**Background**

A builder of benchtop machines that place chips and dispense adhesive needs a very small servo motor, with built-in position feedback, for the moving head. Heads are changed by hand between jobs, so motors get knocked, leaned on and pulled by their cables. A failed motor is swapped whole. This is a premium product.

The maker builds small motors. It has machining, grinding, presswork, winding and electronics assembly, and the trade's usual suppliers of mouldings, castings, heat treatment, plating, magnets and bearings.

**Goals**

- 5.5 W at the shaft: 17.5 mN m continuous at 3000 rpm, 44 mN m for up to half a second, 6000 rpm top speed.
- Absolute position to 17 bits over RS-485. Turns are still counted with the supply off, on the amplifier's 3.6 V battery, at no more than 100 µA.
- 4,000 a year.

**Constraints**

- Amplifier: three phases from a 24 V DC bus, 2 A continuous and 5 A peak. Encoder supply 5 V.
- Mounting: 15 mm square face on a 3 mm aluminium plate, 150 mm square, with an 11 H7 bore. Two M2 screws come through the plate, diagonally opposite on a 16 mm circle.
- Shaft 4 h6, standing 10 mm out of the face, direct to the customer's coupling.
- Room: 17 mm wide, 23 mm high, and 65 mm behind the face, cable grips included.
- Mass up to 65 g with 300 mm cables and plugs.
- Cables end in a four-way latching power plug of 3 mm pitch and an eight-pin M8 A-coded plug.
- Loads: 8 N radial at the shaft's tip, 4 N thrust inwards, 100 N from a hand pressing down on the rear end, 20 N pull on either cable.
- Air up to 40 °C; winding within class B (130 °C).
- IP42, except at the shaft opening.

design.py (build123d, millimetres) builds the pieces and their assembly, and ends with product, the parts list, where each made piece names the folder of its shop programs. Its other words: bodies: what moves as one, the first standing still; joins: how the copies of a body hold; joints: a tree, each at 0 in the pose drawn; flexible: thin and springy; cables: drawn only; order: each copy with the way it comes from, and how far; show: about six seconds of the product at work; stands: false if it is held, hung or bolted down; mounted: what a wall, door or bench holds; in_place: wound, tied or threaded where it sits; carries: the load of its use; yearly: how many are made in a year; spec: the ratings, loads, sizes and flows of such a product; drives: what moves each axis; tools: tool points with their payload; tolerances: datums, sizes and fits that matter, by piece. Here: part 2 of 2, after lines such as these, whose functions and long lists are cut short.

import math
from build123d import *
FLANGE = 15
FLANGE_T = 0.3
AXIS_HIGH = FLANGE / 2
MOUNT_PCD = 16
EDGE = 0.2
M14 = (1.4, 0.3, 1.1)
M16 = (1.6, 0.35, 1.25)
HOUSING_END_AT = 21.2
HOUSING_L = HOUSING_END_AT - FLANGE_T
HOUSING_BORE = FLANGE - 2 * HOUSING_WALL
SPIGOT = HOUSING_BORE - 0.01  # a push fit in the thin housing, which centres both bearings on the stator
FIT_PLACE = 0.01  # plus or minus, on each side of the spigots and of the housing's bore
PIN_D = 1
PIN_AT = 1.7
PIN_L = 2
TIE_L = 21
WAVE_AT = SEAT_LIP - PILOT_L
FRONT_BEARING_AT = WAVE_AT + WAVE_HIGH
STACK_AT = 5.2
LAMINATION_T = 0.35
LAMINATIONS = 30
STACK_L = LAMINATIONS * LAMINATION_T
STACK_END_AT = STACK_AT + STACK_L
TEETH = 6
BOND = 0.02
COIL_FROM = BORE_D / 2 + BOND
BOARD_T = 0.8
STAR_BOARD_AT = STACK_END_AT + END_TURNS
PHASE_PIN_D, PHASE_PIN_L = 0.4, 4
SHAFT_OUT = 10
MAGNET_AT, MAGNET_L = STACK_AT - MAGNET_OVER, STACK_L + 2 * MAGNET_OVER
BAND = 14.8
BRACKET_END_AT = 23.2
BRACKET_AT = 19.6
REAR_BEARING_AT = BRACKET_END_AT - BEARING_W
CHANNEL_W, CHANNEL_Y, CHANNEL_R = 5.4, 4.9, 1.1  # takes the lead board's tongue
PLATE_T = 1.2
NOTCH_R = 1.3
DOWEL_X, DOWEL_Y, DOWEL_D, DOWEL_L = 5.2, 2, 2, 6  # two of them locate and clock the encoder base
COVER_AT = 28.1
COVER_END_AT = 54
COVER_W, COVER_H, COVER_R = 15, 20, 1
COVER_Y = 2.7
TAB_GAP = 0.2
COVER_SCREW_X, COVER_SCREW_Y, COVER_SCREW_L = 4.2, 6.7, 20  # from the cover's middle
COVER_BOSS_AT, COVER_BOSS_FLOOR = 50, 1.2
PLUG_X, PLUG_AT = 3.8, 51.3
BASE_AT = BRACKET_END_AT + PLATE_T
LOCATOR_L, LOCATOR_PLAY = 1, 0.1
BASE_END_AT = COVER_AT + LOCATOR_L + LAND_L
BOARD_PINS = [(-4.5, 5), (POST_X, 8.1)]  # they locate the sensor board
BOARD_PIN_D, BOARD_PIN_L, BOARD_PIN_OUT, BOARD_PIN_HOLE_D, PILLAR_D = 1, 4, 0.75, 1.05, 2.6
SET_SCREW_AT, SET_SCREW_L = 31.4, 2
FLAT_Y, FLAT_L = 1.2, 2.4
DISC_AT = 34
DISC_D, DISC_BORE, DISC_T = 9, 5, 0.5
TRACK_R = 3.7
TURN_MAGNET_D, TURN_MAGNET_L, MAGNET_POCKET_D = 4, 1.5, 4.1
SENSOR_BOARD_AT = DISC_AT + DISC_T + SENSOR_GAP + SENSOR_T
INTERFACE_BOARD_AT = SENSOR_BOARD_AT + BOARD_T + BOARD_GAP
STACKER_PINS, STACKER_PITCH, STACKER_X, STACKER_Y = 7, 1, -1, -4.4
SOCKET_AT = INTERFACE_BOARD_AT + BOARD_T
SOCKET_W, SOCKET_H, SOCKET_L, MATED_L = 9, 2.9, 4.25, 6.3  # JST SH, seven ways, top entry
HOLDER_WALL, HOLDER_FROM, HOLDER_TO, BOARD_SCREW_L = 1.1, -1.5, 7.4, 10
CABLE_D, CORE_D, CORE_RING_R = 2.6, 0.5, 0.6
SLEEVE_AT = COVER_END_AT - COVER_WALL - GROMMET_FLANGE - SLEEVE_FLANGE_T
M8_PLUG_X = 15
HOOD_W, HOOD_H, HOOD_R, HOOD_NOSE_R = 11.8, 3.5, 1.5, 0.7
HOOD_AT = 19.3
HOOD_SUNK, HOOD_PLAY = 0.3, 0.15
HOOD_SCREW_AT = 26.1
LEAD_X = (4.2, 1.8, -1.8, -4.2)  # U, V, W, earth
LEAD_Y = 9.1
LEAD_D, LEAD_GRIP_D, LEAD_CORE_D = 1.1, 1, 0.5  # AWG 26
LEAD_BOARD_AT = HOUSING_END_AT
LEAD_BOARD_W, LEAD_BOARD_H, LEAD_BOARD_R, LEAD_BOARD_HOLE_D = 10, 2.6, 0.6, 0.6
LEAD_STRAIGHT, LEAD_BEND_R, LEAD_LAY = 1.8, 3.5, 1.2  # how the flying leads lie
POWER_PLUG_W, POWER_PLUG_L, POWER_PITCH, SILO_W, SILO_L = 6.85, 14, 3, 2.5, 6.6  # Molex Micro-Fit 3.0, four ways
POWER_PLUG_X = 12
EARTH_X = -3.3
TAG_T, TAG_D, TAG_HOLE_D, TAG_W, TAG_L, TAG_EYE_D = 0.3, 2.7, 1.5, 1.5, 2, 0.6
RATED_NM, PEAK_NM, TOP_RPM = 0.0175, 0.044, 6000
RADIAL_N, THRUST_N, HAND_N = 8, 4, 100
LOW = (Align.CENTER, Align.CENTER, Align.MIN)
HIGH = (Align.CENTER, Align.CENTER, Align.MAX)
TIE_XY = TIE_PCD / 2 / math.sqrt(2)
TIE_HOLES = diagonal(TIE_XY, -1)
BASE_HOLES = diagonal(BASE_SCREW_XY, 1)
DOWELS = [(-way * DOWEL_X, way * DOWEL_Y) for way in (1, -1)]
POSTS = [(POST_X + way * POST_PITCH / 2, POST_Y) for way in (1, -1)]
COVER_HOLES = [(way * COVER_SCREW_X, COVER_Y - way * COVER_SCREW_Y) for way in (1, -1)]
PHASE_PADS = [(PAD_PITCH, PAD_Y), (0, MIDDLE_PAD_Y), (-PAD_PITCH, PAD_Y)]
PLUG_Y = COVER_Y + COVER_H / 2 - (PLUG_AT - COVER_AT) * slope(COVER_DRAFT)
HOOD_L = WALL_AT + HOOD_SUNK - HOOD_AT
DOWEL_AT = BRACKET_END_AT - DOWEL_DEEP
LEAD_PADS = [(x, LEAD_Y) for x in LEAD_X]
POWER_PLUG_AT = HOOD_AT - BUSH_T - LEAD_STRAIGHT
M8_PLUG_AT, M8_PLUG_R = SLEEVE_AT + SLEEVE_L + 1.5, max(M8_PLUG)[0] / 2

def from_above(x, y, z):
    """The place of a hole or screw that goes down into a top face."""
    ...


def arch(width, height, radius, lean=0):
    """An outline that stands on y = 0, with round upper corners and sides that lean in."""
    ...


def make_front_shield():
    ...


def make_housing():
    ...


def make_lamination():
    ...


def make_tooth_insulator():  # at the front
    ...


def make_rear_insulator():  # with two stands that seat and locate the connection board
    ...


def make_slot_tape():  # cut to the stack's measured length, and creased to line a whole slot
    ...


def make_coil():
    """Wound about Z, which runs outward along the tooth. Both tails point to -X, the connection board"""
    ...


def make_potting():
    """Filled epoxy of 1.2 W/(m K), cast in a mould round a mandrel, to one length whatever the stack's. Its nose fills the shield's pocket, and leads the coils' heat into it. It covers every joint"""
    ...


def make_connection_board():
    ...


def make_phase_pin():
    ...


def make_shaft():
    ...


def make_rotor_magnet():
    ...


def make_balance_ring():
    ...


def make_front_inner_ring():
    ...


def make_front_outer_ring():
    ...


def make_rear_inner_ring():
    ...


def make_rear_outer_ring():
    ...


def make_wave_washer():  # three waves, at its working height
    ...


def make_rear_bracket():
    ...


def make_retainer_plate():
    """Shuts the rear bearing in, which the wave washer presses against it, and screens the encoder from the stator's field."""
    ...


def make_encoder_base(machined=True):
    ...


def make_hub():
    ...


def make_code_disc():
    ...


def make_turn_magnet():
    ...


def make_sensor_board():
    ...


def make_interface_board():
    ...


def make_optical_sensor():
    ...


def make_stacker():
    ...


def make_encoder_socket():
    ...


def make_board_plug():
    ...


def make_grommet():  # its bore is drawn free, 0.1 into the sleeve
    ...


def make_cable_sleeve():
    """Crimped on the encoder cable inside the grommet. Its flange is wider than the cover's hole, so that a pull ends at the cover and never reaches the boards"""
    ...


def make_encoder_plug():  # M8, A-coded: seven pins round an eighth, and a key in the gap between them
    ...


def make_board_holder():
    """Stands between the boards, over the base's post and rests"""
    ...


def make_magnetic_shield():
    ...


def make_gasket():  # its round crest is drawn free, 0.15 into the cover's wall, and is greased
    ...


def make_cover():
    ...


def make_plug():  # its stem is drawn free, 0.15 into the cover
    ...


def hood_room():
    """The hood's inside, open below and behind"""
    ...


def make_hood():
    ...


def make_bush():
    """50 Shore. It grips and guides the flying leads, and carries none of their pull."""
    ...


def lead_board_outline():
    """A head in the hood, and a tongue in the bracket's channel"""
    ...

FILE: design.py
def make_lead_board():
    """Joins the flying leads to the stator's pins, and anchors them: its tongue bears on the housing's end"""
    with BuildPart() as board:
        extrude(lead_board_outline(), amount=BOARD_T)
        with Locations(*LEAD_PADS, *PHASE_PADS):
            Hole(LEAD_BOARD_HOLE_D / 2)
    return board.part


def make_outlet_potting():
    """Epoxy paste, injected through the plate's notch until it shows at the hood's rear seam. It beds the hood, shuts notch, seam and channel, and embeds the joints"""
    behind, plate, base, end = BOARD_T, BRACKET_END_AT - LEAD_BOARD_AT, BASE_AT - LEAD_BOARD_AT, HOOD_AT + HOOD_L - LEAD_BOARD_AT
    screw_at, (head_d, head_h, _) = HOOD_SCREW_AT - LEAD_BOARD_AT, SMALL_HEADS[M14]
    with BuildPart() as potting:
        with Locations((0, FLANGE / 2, HOOD_AT - LEAD_BOARD_AT)):
            add(hood_room())
        split(bisect_by=Plane.XY.offset(behind))
        with Locations((0, FLANGE / 2)):  # bed of the hood, on bracket and plate
            Box(HOOD_W, (FLANGE - BAND) / 2, base, align=(Align.CENTER, Align.MAX, Align.MIN))
        with BuildSketch():
            with Locations((0, CHANNEL_Y)):
                RectangleRounded(CHANNEL_W, CHANNEL_W, CHANNEL_R, align=(Align.CENTER, Align.MIN))
            split(bisect_by=Plane.XZ.offset(-BAND / 2))
        extrude(amount=plate)
        with Locations((NOTCH_R - TIE_XY, BAND / 2, plate)):  # in the notch, down to the tie screw's head
            Box(HOOD_W / 2 + NOTCH_R - TIE_XY, BAND / 2 - TIE_XY - NOTCH_R, PLATE_T, align=(Align.MAX, Align.MAX, Align.MIN))
        with BuildSketch(Plane.XY.offset(end)):  # seam behind the hood
            with Locations((0, FLANGE / 2)):
                add(arch(HOOD_W + TAB_GAP, HOOD_H + TAB_GAP / 2, HOOD_R))
        extrude(amount=HOOD_PLAY)
        extrude(lead_board_outline(), amount=behind, mode=Mode.SUBTRACT)
        with Locations(*[(x, y, STAR_BOARD_AT - LEAD_BOARD_AT) for x, y in PHASE_PADS]):
            Cylinder(PHASE_PIN_D / 2, PHASE_PIN_L, align=LOW, mode=Mode.SUBTRACT)
        with Locations(from_above(EARTH_X, FLANGE / 2, screw_at)):
            add(make_earth_tag(), mode=Mode.SUBTRACT)
            Cylinder(head_d / 2, TAG_T + head_h, align=LOW, mode=Mode.SUBTRACT)
    return max(potting.solids(), key=lambda solid: solid.volume)


def make_power_plug():  # two of its four silos have chamfered corners, which key it, and a latch on top locks it
    body, key, socket_d, latch_w, latch_t = POWER_PLUG_L - SILO_L, 0.6, 1.2, 3, 0.9
    with BuildPart() as plug:
        Box(POWER_PLUG_W, POWER_PLUG_W, body, align=LOW)
        with BuildSketch(Plane.XY.offset(body)) as silos:
            with GridLocations(POWER_PITCH, POWER_PITCH, 2, 2):
                Rectangle(SILO_W, SILO_W)
            chamfer([v for face in silos.faces() if face.center().X * face.center().Y > 0 for v in face.vertices().group_by(Axis.Y)[0]], key)
            with GridLocations(POWER_PITCH, POWER_PITCH, 2, 2):
                Circle(socket_d / 2, mode=Mode.SUBTRACT)
        extrude(amount=SILO_L)
        with Locations((0, POWER_PLUG_W / 2 + latch_t, latch_t)):
            Box(latch_w, latch_t, POWER_PLUG_L - 3 * latch_t, align=(Align.CENTER, Align.MIN, Align.MIN))
        with Locations((0, POWER_PLUG_W / 2, body - latch_t)):  # the latch's pivot
            Box(latch_w, latch_t, latch_t, align=(Align.CENTER, Align.MIN, Align.MAX))
        with Locations((0, POWER_PLUG_W / 2 + latch_t, POWER_PLUG_L - 2 * latch_t)):  # and its hook
            Box(latch_w, key, latch_t, align=(Align.CENTER, Align.MAX, Align.MAX))
    return plug.part


def make_earth_tag():
    with BuildPart() as tag:
        with BuildSketch():
            Circle(TAG_D / 2)
            with Locations((0, TAG_L / 2)):
                SlotCenterToCenter(TAG_L, TAG_W, rotation=90)
            Circle(TAG_HOLE_D / 2, mode=Mode.SUBTRACT)
            with Locations((0, TAG_L)):
                Circle(TAG_EYE_D / 2, mode=Mode.SUBTRACT)
        extrude(amount=TAG_T)
    return tag.part


def make_pin():
    with BuildPart() as pin:
        Cylinder(PIN_D / 2, PIN_L, align=HIGH)
        chamfer(pin.edges().filter_by(GeomType.CIRCLE), EDGE / 2)
    return pin.part


def make_dowel(d=DOWEL_D, length=DOWEL_L):  # ISO 2338
    with BuildPart() as dowel:
        Cylinder(d / 2, length, align=LOW)
        chamfer(dowel.edges().filter_by(GeomType.CIRCLE), d / 10)
    return dowel.part


def make_board_pin():
    return make_dowel(BOARD_PIN_D, BOARD_PIN_L)


def pan_screw(d, length, head):
    head_d, head_h, head_r = head
    with BuildPart() as screw:
        Cylinder(head_d / 2, head_h, align=LOW)
        fillet(screw.edges().sort_by(Axis.Z)[-1], head_r)
        Cylinder(d / 2, length, align=HIGH)
        chamfer(screw.edges().sort_by(Axis.Z)[0], EDGE)
        for plane in (Plane.XZ, Plane.YZ):  # cross recess
            with BuildSketch(plane):
                Polygon((-d / 2, head_h), (-d / 8, head_h - d / 2), (d / 8, head_h - d / 2), (d / 2, head_h), align=None)
            extrude(amount=d / 9, both=True, mode=Mode.SUBTRACT)
    return screw.part


# Screws: thread and length. The small heads (diameter, height, radius) are JCIS 10-70 type 1, the large one ISO 7045.
# The tie screws are longer than their standard goes, and are rolled to order.
SMALL_HEADS, LARGE_HEAD = {M14: (2, 0.5, 0.2), M16: (2.4, 0.5, 0.2)}, (3.2, 1.3, 0.7)
SCREWS = {"Tie screw": (M16, TIE_L), "Base screw": (M16, 10), "Hood screw": (M14, 5.5), "Earth screw": (M14, 2.5)}


def make_screw(name):
    thread, length = SCREWS[name]
    return pan_screw(thread[0], length, SMALL_HEADS[thread])


def make_board_screw():
    return pan_screw(M16[0], BOARD_SCREW_L, LARGE_HEAD)


def make_cover_screw():  # ISO 4762
    head_d, head_h, key, key_deep = 3, 1.6, 1.5, 0.9
    with BuildPart() as screw:
        Cylinder(head_d / 2, head_h, align=LOW)
        Cylinder(M16[0] / 2, COVER_SCREW_L, align=HIGH)
        chamfer([screw.edges().sort_by(Axis.Z)[k] for k in (0, -1)], EDGE)
        with BuildSketch(Plane.XY.offset(head_h)):
            RegularPolygon(key / 2, 6, major_radius=False)
        extrude(amount=-key_deep, mode=Mode.SUBTRACT)
    return screw.part


def make_set_screw():
    with BuildPart() as screw:
        Cylinder(M16[0] / 2, SET_SCREW_L, align=HIGH)
        chamfer(screw.edges().sort_by(Axis.Z)[0], EDGE)
        with BuildSketch():
            RegularPolygon(0.35, 6, major_radius=False)
        extrude(amount=-0.8, mode=Mode.SUBTRACT)
    return screw.part


MOTOR = Plane((0, 0, AXIS_HIGH), x_dir=(-1, 0, 0), z_dir=(0, 1, 0)).location
FLAT_DOWN = Rot(0, 0, 180)  # the key reaches the set screw from below


def at(station, x=0, y=0):
    return MOTOR * Pos(x, y, station)


def on_top(station, x, y):
    return MOTOR * from_above(x, y, station)


def on_tooth(k):
    """Z outward along tooth k, X along the stack."""
    return at(STACK_AT + STACK_L / 2) * Rot(0, 0, k * 360 / TEETH) * Pos(COIL_FROM, 0, 0) * Rot(0, 90, 0)


if __name__ == "__main__":
    lamination, tape, coil, phase_pin = make_lamination(), make_slot_tape(), make_coil(), make_phase_pin()
    balance_ring, dowel, board_pin, board_screw, cover_screw = make_balance_ring(), make_dowel(), make_board_pin(), make_board_screw(), make_cover_screw()
    screw = {name: make_screw(name) for name in SCREWS}
    assembly = Compound(children=[
        at(0) * make_front_shield(),  # Front shield-1
        at(FLANGE_T) * make_housing(),  # Housing-1
        on_top(PIN_AT, 0, FLANGE / 2) * make_pin(),  # Pin-1
        *[at(STACK_AT + k * LAMINATION_T) * lamination for k in range(LAMINATIONS)],  # Lamination
        at(STACK_AT) * Rot(180, 0, 0) * make_tooth_insulator(),  # Tooth insulator-1
        at(STACK_END_AT) * make_rear_insulator(),  # Rear insulator-1
        *[at(STACK_AT) * Rot(0, 0, (k + 0.5) * 360 / TEETH) * tape for k in range(TEETH)],  # Slot tape
        *[on_tooth(k) * coil for k in range(TEETH)],  # Coil
        at(STACK_AT) * make_potting(),  # Potting-1
        at(STAR_BOARD_AT) * make_connection_board(),  # Connection board-1
        *[at(STAR_BOARD_AT, x, y) * phase_pin for x, y in PHASE_PADS],  # Phase pin
        at(0) * FLAT_DOWN * make_shaft(),  # Shaft-1
        at(MAGNET_AT) * make_rotor_magnet(),  # Rotor magnet-1
        at(MAGNET_AT) * Rot(180, 0, 0) * balance_ring,  # Balance ring-1
        at(MAGNET_AT + MAGNET_L) * balance_ring,  # Balance ring-2
        at(WAVE_AT) * make_wave_washer(),  # Wave washer-1
        at(FRONT_BEARING_AT) * make_front_inner_ring(),  # Front inner ring-1
        at(FRONT_BEARING_AT) * make_front_outer_ring(),  # Front outer ring-1
        at(REAR_BEARING_AT) * make_rear_inner_ring(),  # Rear inner ring-1
        at(REAR_BEARING_AT) * make_rear_outer_ring(),  # Rear outer ring-1
        at(BRACKET_AT) * make_rear_bracket(),  # Rear bracket-1
        *[at(DOWEL_AT, x, y) * dowel for x, y in DOWELS],  # Dowel
        *[at(BRACKET_END_AT, x, y) * screw["Tie screw"] for x, y in TIE_HOLES],  # Tie screw
        at(BRACKET_END_AT) * make_retainer_plate(),  # Retainer plate-1
        at(BASE_AT) * make_encoder_base(),  # Encoder base-1
        *[at(SENSOR_BOARD_AT + BOARD_PIN_OUT - BOARD_PIN_L, x, y) * board_pin for x, y in BOARD_PINS],  # Board pin
        *[at(BASE_END_AT, x, y) * screw["Base screw"] for x, y in BASE_HOLES],  # Base screw
        at(BRACKET_END_AT) * FLAT_DOWN * make_hub(),  # Hub-1
        at(SET_SCREW_AT) * FLAT_DOWN * from_above(0, FLAT_Y + SET_SCREW_L, 0) * make_set_screw(),  # Set screw-1
        at(DISC_AT) * make_code_disc(),  # Code disc-1
        at(DISC_AT + DISC_T - TURN_MAGNET_L) * make_turn_magnet(),  # Turn magnet-1
        at(SENSOR_BOARD_AT) * make_sensor_board(),  # Sensor board-1
        at(SENSOR_BOARD_AT, 0, TRACK_R) * make_optical_sensor(),  # Optical sensor-1
        at(SENSOR_BOARD_AT + BOARD_T, STACKER_X, STACKER_Y) * make_stacker(),  # Stacker-1
        at(SENSOR_BOARD_AT + BOARD_T) * make_board_holder(),  # Board holder-1
        at(INTERFACE_BOARD_AT) * make_interface_board(),  # Interface board-1
        *[at(SOCKET_AT, x, y) * board_screw for x, y in POSTS],  # Board screw
        at(SOCKET_AT, 0, COVER_Y) * make_encoder_socket(),  # Encoder socket-1
        at(SOCKET_AT, 0, COVER_Y) * make_board_plug(),  # Board plug-1
        at(COVER_END_AT, 0, COVER_Y) * make_grommet(),  # Grommet-1
        at(SLEEVE_AT, 0, COVER_Y) * make_cable_sleeve(),  # Cable sleeve-1
        at(M8_PLUG_AT, M8_PLUG_X, M8_PLUG_R - AXIS_HIGH) * Rot(0, 180, 0) * make_encoder_plug(),  # Encoder plug-1
        at(COVER_AT + LOCATOR_L, 0, COVER_Y) * make_gasket(),  # Gasket-1
        at(BASE_END_AT, 0, COVER_Y) * make_magnetic_shield(),  # Magnetic shield-1
        at(COVER_AT) * make_cover(),  # Cover-1
        *[at(COVER_BOSS_AT + COVER_BOSS_FLOOR, x, y) * cover_screw for x, y in COVER_HOLES],  # Cover screw
        on_top(PLUG_AT, PLUG_X, PLUG_Y) * make_plug(),  # Plug-1
        on_top(HOOD_SCREW_AT, EARTH_X, FLANGE / 2) * make_earth_tag(),  # Earth tag-1
        on_top(HOOD_SCREW_AT, EARTH_X, FLANGE / 2 + TAG_T) * screw["Earth screw"],  # Earth screw-1
        at(HOOD_AT, 0, FLANGE / 2) * make_bush(),  # Bush-1
        at(LEAD_BOARD_AT) * make_lead_board(),  # Lead board-1
        at(LEAD_BOARD_AT) * make_outlet_potting(),  # Outlet potting-1
        at(POWER_PLUG_AT, POWER_PLUG_X, POWER_PLUG_W / 2 - AXIS_HIGH) * make_power_plug(),  # Power plug-1
        at(HOOD_AT, 0, FLANGE / 2) * make_hood(),  # Hood-1
        on_top(HOOD_SCREW_AT, 0, FLANGE / 2 + HOOD_H) * screw["Hood screw"],  # Hood screw-1
    ])


def point(x, y, station):
    """A place in the product's frame."""
    return [-x, station, AXIS_HIGH + y]


def copies(name, count):
    return [f"{name}-{k + 1}" for k in range(count)]


def chain(names, how):
    return [[a, b, how] for a, b in zip(names, names[1:])]


def put(names, way, travel):
    """One step for each of the copies."""
    return [{"put": [name], "from": way, "travel": travel} for name in names]


def made(folder, material, finish):
    return {"folder": folder, "material": material, "finish": finish}


def bought(name, material, finish, grams, **more):
    return {"bought": name, "material": material, "finish": finish, "grams": grams, **more}


def bought_screw(name, d, pitch, length, finish):
    grams = round(0.0065 * d * d * (0.8 * length + 1), 2)
    return bought(f"{name} M{d} x {length}, cross recess, JCIS type 1, with locking patch", "stainless steel 304", finish, grams,
                  threads=[{"male": True, "d": d, "pitch": pitch, "from": [0, 0, 0], "to": [0, 0, -length]}])


def flats(width, z):
    """The four sides of a square fit, each held to its place."""
    half, aside = width / 2, width / 4
    return {"features": [{"at": [x, y, z], "place": FIT_PLACE} for x, y in ((half, aside), (-half, aside), (aside, half), (aside, -half))]}


def cable(d, finish, *stops):
    """Through stops of (x, y, station) and the way in which it runs there."""
    return {"d": d, "finish": finish, "through": [["stator", point(*place), way] for place, way in stops]}


def flying_lead(k):
    """The k-th lead from the far side: out of the bush, over the housing's far edge, and down to the power plug."""
    x, bend, turn = LEAD_X[k], LEAD_BEND_R, POWER_PLUG_AT - k * LEAD_LAY
    column, row = POWER_PLUG_X + (0.5 - k // 2) * POWER_PITCH, POWER_PLUG_W / 2 - AXIS_HIGH + (0.5 - k % 2) * POWER_PITCH
    stops = [((x, LEAD_Y, LEAD_BOARD_AT), FORWARD), ((x, LEAD_Y, turn), FORWARD), ((x + bend, LEAD_Y, turn - bend), FAR), ((column - bend, LEAD_Y, turn - bend), FAR),
             ((column, LEAD_Y - bend, turn - bend), DOWN), ((column, row + bend, turn - bend), DOWN), ((column, row, turn), REARWARD), ((column, row, POWER_PLUG_AT), REARWARD)]
    return cable(LEAD_D, "black plastic", *(stop for stop, last in zip(stops, [None, *stops]) if not last or math.dist(stop[0], last[0]) > BOND))


def encoder_core(k):
    """From the k-th way of the board plug into the cable's jacket."""
    way = k - STACKER_PINS // 2
    angle = math.radians(60 * (3 - abs(way)) + 180 * (way < 0))
    x, y = (CORE_RING_R * math.cos(angle), CORE_RING_R * math.sin(angle)) if way else (0, 0)
    return cable(CORE_D, "grey plastic", ((way * STACKER_PITCH, COVER_Y, SOCKET_AT + MATED_L), REARWARD), ((x, COVER_Y + y, SLEEVE_AT), REARWARD))


def encoder_cable():
    """Out of the sleeve, and in a half circle to its plug."""
    drop = COVER_Y + AXIS_HIGH - M8_PLUG_R
    span = math.hypot(M8_PLUG_X, drop)
    return cable(CABLE_D, "black rubber", ((0, COVER_Y, SLEEVE_AT), REARWARD), ((0, COVER_Y, M8_PLUG_AT), REARWARD),
                 ((M8_PLUG_X / 2, COVER_Y - drop / 2, M8_PLUG_AT + span / 2), [-M8_PLUG_X / span, 0, -drop / span]), ((M8_PLUG_X, COVER_Y - drop, M8_PLUG_AT), FORWARD))


REARWARD, FORWARD, UP, DOWN, FAR = [0, 1, 0], [0, -1, 0], [0, 0, 1], [0, 0, -1], [-1, 0, 0]
STACK = copies("Lamination", LAMINATIONS)
TAPES, COILS, PHASE_PINS = copies("Slot tape", TEETH), copies("Coil", TEETH), copies("Phase pin", len(PHASE_PADS))
FRONT_BEARING, REAR_BEARING = "ball bearing MR84ZZ, 4 x 8 x 3, radial clearance MC5", "ball bearing MR83ZZ, 3 x 8 x 3, radial clearance MC5"

product = {
    "name": "Miniature AC servo motor, 15 mm flange, 5.5 W, with absolute encoder",
    "yearly": 4000,
    "pieces": {
        "Front shield": made("front_shield", "aluminium 6061-T6", "aluminium"),
        "Housing": made("housing", "aluminium 6063-T6", "black paint"),
        "Lamination": made("lamination", "electrical steel M270-35A", "steel"),
        "Tooth insulator": made("tooth_insulator", "PPS-GF40", "white plastic"),
        "Rear insulator": made("rear_insulator", "PPS-GF40", "white plastic"),
        "Coil": {**made("coil", "copper", "copper"), "flexible": True},  # soft fine wire, until it is bonded and potted
        "Connection board": made("connection_board", "FR4", "green"),
        "Lead board": made("lead_board", "FR4", "green"),
        "Shaft": made("shaft", "stainless steel 420", "stainless steel"),
        "Balance ring": made("balance_ring", "brass C360", "brass"),
        "Rear bracket": made("rear_bracket", "aluminium 6061-T6", "black paint"),
        "Retainer plate": made("retainer_plate", "steel DC01", "black paint"),
        "Encoder base": made("encoder_base", "aluminium A380", "black paint"),
        "Hub": made("hub", "brass C360", "brass"),
        "Sensor board": made("sensor_board", "FR4", "green"),
        "Interface board": made("interface_board", "FR4", "green"),
        "Board holder": made("board_holder", "PPS-GF40", "#8a7a5c plastic"),
        "Magnetic shield": made("magnetic_shield", "steel DC01", "zinc steel"),
        "Gasket": made("gasket", "rubber NBR", "black rubber"),
        "Cover": made("cover", "PBT-GF30 V0", "black plastic"),
        "Hood": made("hood", "PBT-GF30 V0", "black plastic"),
        "Bush": made("bush", "rubber NBR", "black rubber"),
        "Earth tag": made("earth_tag", "brass C260", "tinned"),
        "Pin": bought("grooved pin 1 x 2, stainless", "stainless steel 303", "stainless steel", 0.01),
        "Slot tape": bought("polyimide slot liner film 0.06, class H", "polyimide", "#b5651d plastic", 0.01),
        "Potting": bought("potting resin, alumina-filled epoxy, class F", "epoxy", "#6b4a2b plastic", 1.1),
        "Outlet potting": bought("potting resin, black epoxy paste, class F", "epoxy", "black plastic", 0.23),
        "Phase pin": bought("terminal pin 0.4 x 4, tinned copper, 5 A", "copper", "tinned", 0.005),
        "Dowel": {"bought": f"ISO2338 {DOWEL_D}x{DOWEL_L}"},
        "Board pin": {"bought": f"ISO2338 {BOARD_PIN_D}x{BOARD_PIN_L}"},
        "Rotor magnet": bought("ring magnet 8 x 4.1 x 12.5, sintered neodymium, polar anisotropic, 1.25 T, 150 C, eight poles", "neodymium magnet", "nickel", 3.46),
        "Wave washer": bought("wave spring washer for an 8 mm bearing, 7.8 x 6.4 x 0.1, 0.7 high when free, 5 N", "spring steel", "bright steel", 0.012, flexible=True),
        "Front inner ring": bought(FRONT_BEARING, "bearing steel 100Cr6", "steel", 0.16),
        "Front outer ring": bought(FRONT_BEARING, "bearing steel 100Cr6", "steel", 0.4),
        "Rear inner ring": bought(REAR_BEARING, "bearing steel 100Cr6", "steel", 0.13),
        "Rear outer ring": bought(REAR_BEARING, "bearing steel 100Cr6", "steel", 0.52),
        "Code disc": bought("reflective code disc 9 x 5 x 0.5, chrome on glass, absolute track", "glass", "chrome", 0.055),
        "Turn magnet": bought("disc magnet 4 x 1.5, neodymium N42SH, magnetised across", "neodymium magnet", "nickel", 0.14),
        "Optical sensor": bought("reflective absolute encoder chip for a 9 mm disc, 17 bit, QFN-32, 5 V 0.3 W", "epoxy", "black plastic", 0.06),
        "Stacker": bought("board stacker pin header 1x7, 1 mm pitch, 1 A", "brass", "gold", 0.06),
        "Encoder socket": bought("connector socket JST SH BM07B, 7 ways, keyed, 1 A", "PA6", "white plastic", 0.1),
        "Board plug": bought("connector plug JST SH SHR-07V-S, 7 ways, keyed, 1 A", "PA6", "white plastic", 0.1),
        "Grommet": bought("rubber grommet for a 5 mm hole, 5 x 3, 0.8 mm panel", "rubber NBR", "black rubber", 0.09),

        "Cable sleeve": bought("flanged crimp sleeve, cable grip for a 2.6 mm cable, nickel-plated brass", "brass", "nickel", 0.19),
        "Encoder plug": bought("circular connector plug M8 A, 8 pins, screened, moulded on, keyed, with locking nut, 30 V 1.5 A", "TPU", "black plastic", 5),
        "Power plug": bought("connector plug Molex Micro-Fit 3.0 43025-0400, 4 ways, keyed, latching, with crimp contacts, 5 A", "PA6", "black plastic", 0.8),
        "Plug": bought("rubber blanking plug for a 2.4 mm hole, head 5.4", "rubber NBR", "#2a2a2c rubber", 0.015),
        **{name: bought_screw("pan head screw", *thread[:2], length, "blackened steel" if name == "Tie screw" else "stainless steel") for name, (thread, length) in SCREWS.items()},
        # The next three kinds are locked with a drop of medium thread-locker.
        "Board screw": {"bought": f"ISO7045 M1.6x{BOARD_SCREW_L}"},
        "Cover screw": {"bought": f"ISO4762 M1.6x{COVER_SCREW_L}"},
        "Set screw": {"bought": f"ISO4026 M1.6x{SET_SCREW_L}"},
    },
    "bodies": {
        "stator": ["Front shield-1", "Housing-1"],
        "rotor": ["Shaft-1", "Rotor magnet-1", "Balance ring-1", "Balance ring-2", "Front inner ring-1", "Rear inner ring-1", "Hub-1", "Set screw-1", "Code disc-1", "Turn magnet-1"],
    },
    "joins": [
        *chain(STACK, "glue"),  # bonding varnish, baked under pressure
        *[[sheet, "Housing-1", "glue"] for sheet in STACK],  # it cures with the stator on its stop and the housing on the flange
        ["Tooth insulator-1", STACK[0], "glue"], ["Rear insulator-1", STACK[-1], "glue"],
        *[[tape_copy, "Potting-1", "glue"] for tape_copy in TAPES],
        *[[coil_copy, "Potting-1", "glue"] for coil_copy in COILS],
        *[[coil_copy, "Connection board-1", "solder"] for coil_copy in COILS],
        ["Potting-1", "Rear insulator-1", "glue"],
        *[[pin_copy, board, "solder"] for pin_copy in PHASE_PINS for board in ("Connection board-1", "Lead board-1")],
        *[["Outlet potting-1", other, "glue"] for other in ("Lead board-1", "Hood-1", "Rear bracket-1")],
        *[[dowel_copy, "Rear bracket-1", "press"] for dowel_copy in copies("Dowel", 2)],
        *[[pin_copy, "Encoder base-1", "press"] for pin_copy in copies("Board pin", 2)],
        ["Pin-1", "Front shield-1", "press"],  # it grips by three crests, 0.05 proud, which aren't drawn
        ["Rotor magnet-1", "Shaft-1", "glue"], ["Balance ring-1", "Shaft-1", "glue"], ["Balance ring-2", "Shaft-1", "glue"],
        ["Front inner ring-1", "Shaft-1", "press"], ["Rear inner ring-1", "Shaft-1", "press"],
        ["Rear outer ring-1", "Rear bracket-1", "glue"],  # one-part epoxy, cured at 80 C once the plate is screwed down, so that it stays tight in the warm motor
        ["Code disc-1", "Hub-1", "glue"], ["Turn magnet-1", "Hub-1", "glue"],
        ["Optical sensor-1", "Sensor board-1", "solder"], ["Encoder socket-1", "Interface board-1", "solder"],
        ["Stacker-1", "Sensor board-1", "solder"], ["Stacker-1", "Interface board-1", "solder"],
        ["Board plug-1", "Encoder socket-1", "press"],
        ["Grommet-1", "Cover-1", "snap"], ["Cable sleeve-1", "Grommet-1", "press"],
        ["Magnetic shield-1", "Cover-1", "glue"],
        ["Plug-1", "Cover-1", "snap"],
    ],
    # The housing's bore and the two spigots centre the rotor in the stator.
    "tolerances": {"Housing": flats(HOUSING_BORE, HOUSING_L / 2), "Front shield": flats(SPIGOT, PIN_AT), "Rear bracket": flats(SPIGOT, (HOUSING_END_AT - BRACKET_AT) / 2)},
    "joints": [{"name": "shaft", "type": "hinge", "on": "stator", "moves": "rotor", "at": point(0, 0, 0), "axis": FORWARD}],
    "drives": [{"joint": "shaft", "by": [STACK[LAMINATIONS // 2], "Rotor magnet-1"], "rated": RATED_NM, "peak": PEAK_NM, "speed": TOP_RPM * 6, "brake": False}],
    "tools": [{"on": "Shaft-1", "at": point(0, 0, -SHAFT_OUT), "payload_kg": round(RADIAL_N / 9.81, 1)}],
    # Electrics. The amplifier stands in its own cabinet; it holds the fuses, the overload trip, the main contactor and the stop circuit. The motor has no brake.
    #   Motor: three phases from the amplifier's bridge on a 24 V DC bus, 1.6 A rated and 4 A peak, by the keyed and latched power plug, three flying leads, the lead board and the phase pins.
    #   Earth: the fourth lead, whose core runs on through the lead board to the tag on the encoder base.
    #   Encoder: 5 V, 0.1 A from the amplifier, by the M8 plug and the screened cable to the interface board, and by the stacker to the sensor board; the position returns over RS-485.
    #   Turn counter: 3.6 V, 50 uA from the battery at the amplifier, by the same cable. While the 5 V is off, the controller runs on it and pulses the Hall latch.
    # Flying leads and encoder cable are 300 long, and are drawn short, with their plugs lying behind the motor
    "cables": [
        *[flying_lead(k) for k in range(len(LEAD_X))],
        cable(LEAD_CORE_D, "green plastic", ((*LEAD_PADS[-1], LEAD_BOARD_AT + BOARD_T), REARWARD),
              ((EARTH_X, FLANGE / 2 + TAG_T + LEAD_CORE_D / 2, HOOD_SCREW_AT - TAG_L), [-0.45, 0.6, -0.65])),
        *[encoder_core(k) for k in range(STACKER_PINS)],
        encoder_cable(),
    ],
    "order": [
        {"group": "core", "steps": [
            {"put": [STACK[0]]}, *put(STACK[1:], REARWARD, 5),
            *put(["Tooth insulator-1"], FORWARD, 5),
            {"put": TAPES, "from": REARWARD, "travel": 15},
            *put(["Rear insulator-1"], REARWARD, 5),
            *[{"put": [name], "in_place": "wound"} for name in COILS],  # by a needle in the bore; hot air bonds each turn as it is laid
            *put(["Connection board-1"], REARWARD, 5),  # its holes are threaded on the long tails, which are soldered and clipped
            {"put": PHASE_PINS, "from": REARWARD, "travel": 5},
            {"put": ["Potting-1"], "in_place": "poured"}]},
        {"group": "armature", "steps": [
            {"put": ["Shaft-1"]}, *put(["Balance ring-1", "Rotor magnet-1", "Balance ring-2"], REARWARD, 35),
            {"put": ["Front inner ring-1", "Front outer ring-1"], "from": FORWARD, "travel": 15}]},
        {"group": "bracket", "steps": [{"put": ["Rear bracket-1"]}, {"put": copies("Dowel", 2), "from": REARWARD, "travel": 8}]},
        {"group": "base", "steps": [{"put": ["Encoder base-1"]}, {"put": copies("Board pin", 2), "from": REARWARD, "travel": 8}]},
        {"group": "code wheel", "steps": [{"put": ["Hub-1"]}, *put(["Turn magnet-1"], REARWARD, 5)]},
        {"group": "interface", "steps": [{"put": ["Interface board-1"]}, *put(["Encoder socket-1"], REARWARD, 6)]},
        {"group": "boards", "steps": [{"put": ["Sensor board-1"]}, *put(["Optical sensor-1"], FORWARD, 5), *put(["Stacker-1", "Board holder-1", "@interface"], REARWARD, 15)]},
        # The encoder cable is threaded through the lid before it gets its board plug.
        {"group": "lid", "steps": [{"put": ["Cover-1"]}, *put(["Grommet-1"], REARWARD, 5), *put(["Cable sleeve-1", "Magnetic shield-1"], FORWARD, 30)]},
        # The flying leads are threaded through the bush and soldered into the lead board on the bench.
        {"group": "outlet", "steps": [{"put": ["Lead board-1"]}, *put(["Bush-1"], FORWARD, 5)]},
        {"put": ["Front shield-1"]},
        *put(["Wave washer-1", "@armature", "Housing-1"], REARWARD, 35),
        *put(["Pin-1"], UP, 5),
        *put(["@core"], REARWARD, 40),  # down to the floor of the shield's pocket; a film of heat-transfer paste lies on floor, wall and spigot
        *put(["@bracket"], REARWARD, 20),
        {"put": copies("Tie screw", 2), "from": REARWARD, "travel": 25},
        {"put": ["Rear inner ring-1", "Rear outer ring-1"], "from": REARWARD, "travel": 20},
        *put(["@outlet"], REARWARD, 20),  # onto the phase pins, which are soldered from behind while the channel is open
        *put(["Retainer plate-1", "@base"], REARWARD, 15),
        {"put": copies("Base screw", 2), "from": REARWARD, "travel": 20},
        *put(["Earth tag-1", "Earth screw-1"], UP, 10),  # the earth core is soldered to the tag before the hood goes on
        {"put": ["Hood-1"], "path": [[0, -0.4, 0], [0, 0, 10]]},
        *put(["Hood screw-1"], UP, 10),
        {"put": ["Outlet potting-1"], "in_place": "poured"},
        *put(["Gasket-1", "@code wheel"], REARWARD, 18),
        *put(["Set screw-1"], DOWN, 12),
        *put(["Code disc-1"], REARWARD, 8),  # its track is centred within 0.003 on the turning shaft, under a microscope, before its adhesive is cured by light
        *put(["@boards"], REARWARD, 15),
        {"put": copies("Board screw", 2), "from": REARWARD, "travel": 22},
        *put(["Board plug-1"], REARWARD, 6),
        *put(["@lid"], REARWARD, 32),  # it slides along the cable, and the sleeve is crimped once the cover screws are tight
        {"put": copies("Cover screw", 2), "from": REARWARD, "travel": 25},
        *put(["Plug-1", "Power plug-1", "Encoder plug-1"], UP, 12),  # last, the encoder is calibrated against a master, and stores its error table and pole offset
    ],
    "show": [{"move": {"shaft": 90}, "seconds": 0.8}, {"move": {"shaft": 180}, "seconds": 0.8}, {"move": {"shaft": -180}, "seconds": 1.4}, {"move": {"shaft": 1080}, "seconds": 3, "steady": True}],
    "carries": [{"on": ["Shaft-1"], "newtons": RADIAL_N}],
    "mounted": ["Front shield-1"],
    "stands": False,
    "spec": {
        "size": [None, None, COVER_H],  # the motor alone is 15 wide and 64 long; leads and plugs lie as they fall
        "grams": 55,
        "volts": 24, "ip": 42,
        "watts": 5.5,  # at the shaft; the leads carry about 13
        "mates": [["Front shield-1", f"PCD {MOUNT_PCD}"]],
        "loads": [{"on": "Shaft-1", "newtons": THRUST_N, "way": REARWARD, "at": point(0, 0, -SHAFT_OUT)}, {"joint": "shaft", "newton_metres": PEAK_NM},
                  {"on": "Cover-1", "newtons": HAND_N, "way": DOWN, "at": point(0, PLUG_Y, COVER_BOSS_AT)}],
    },
}
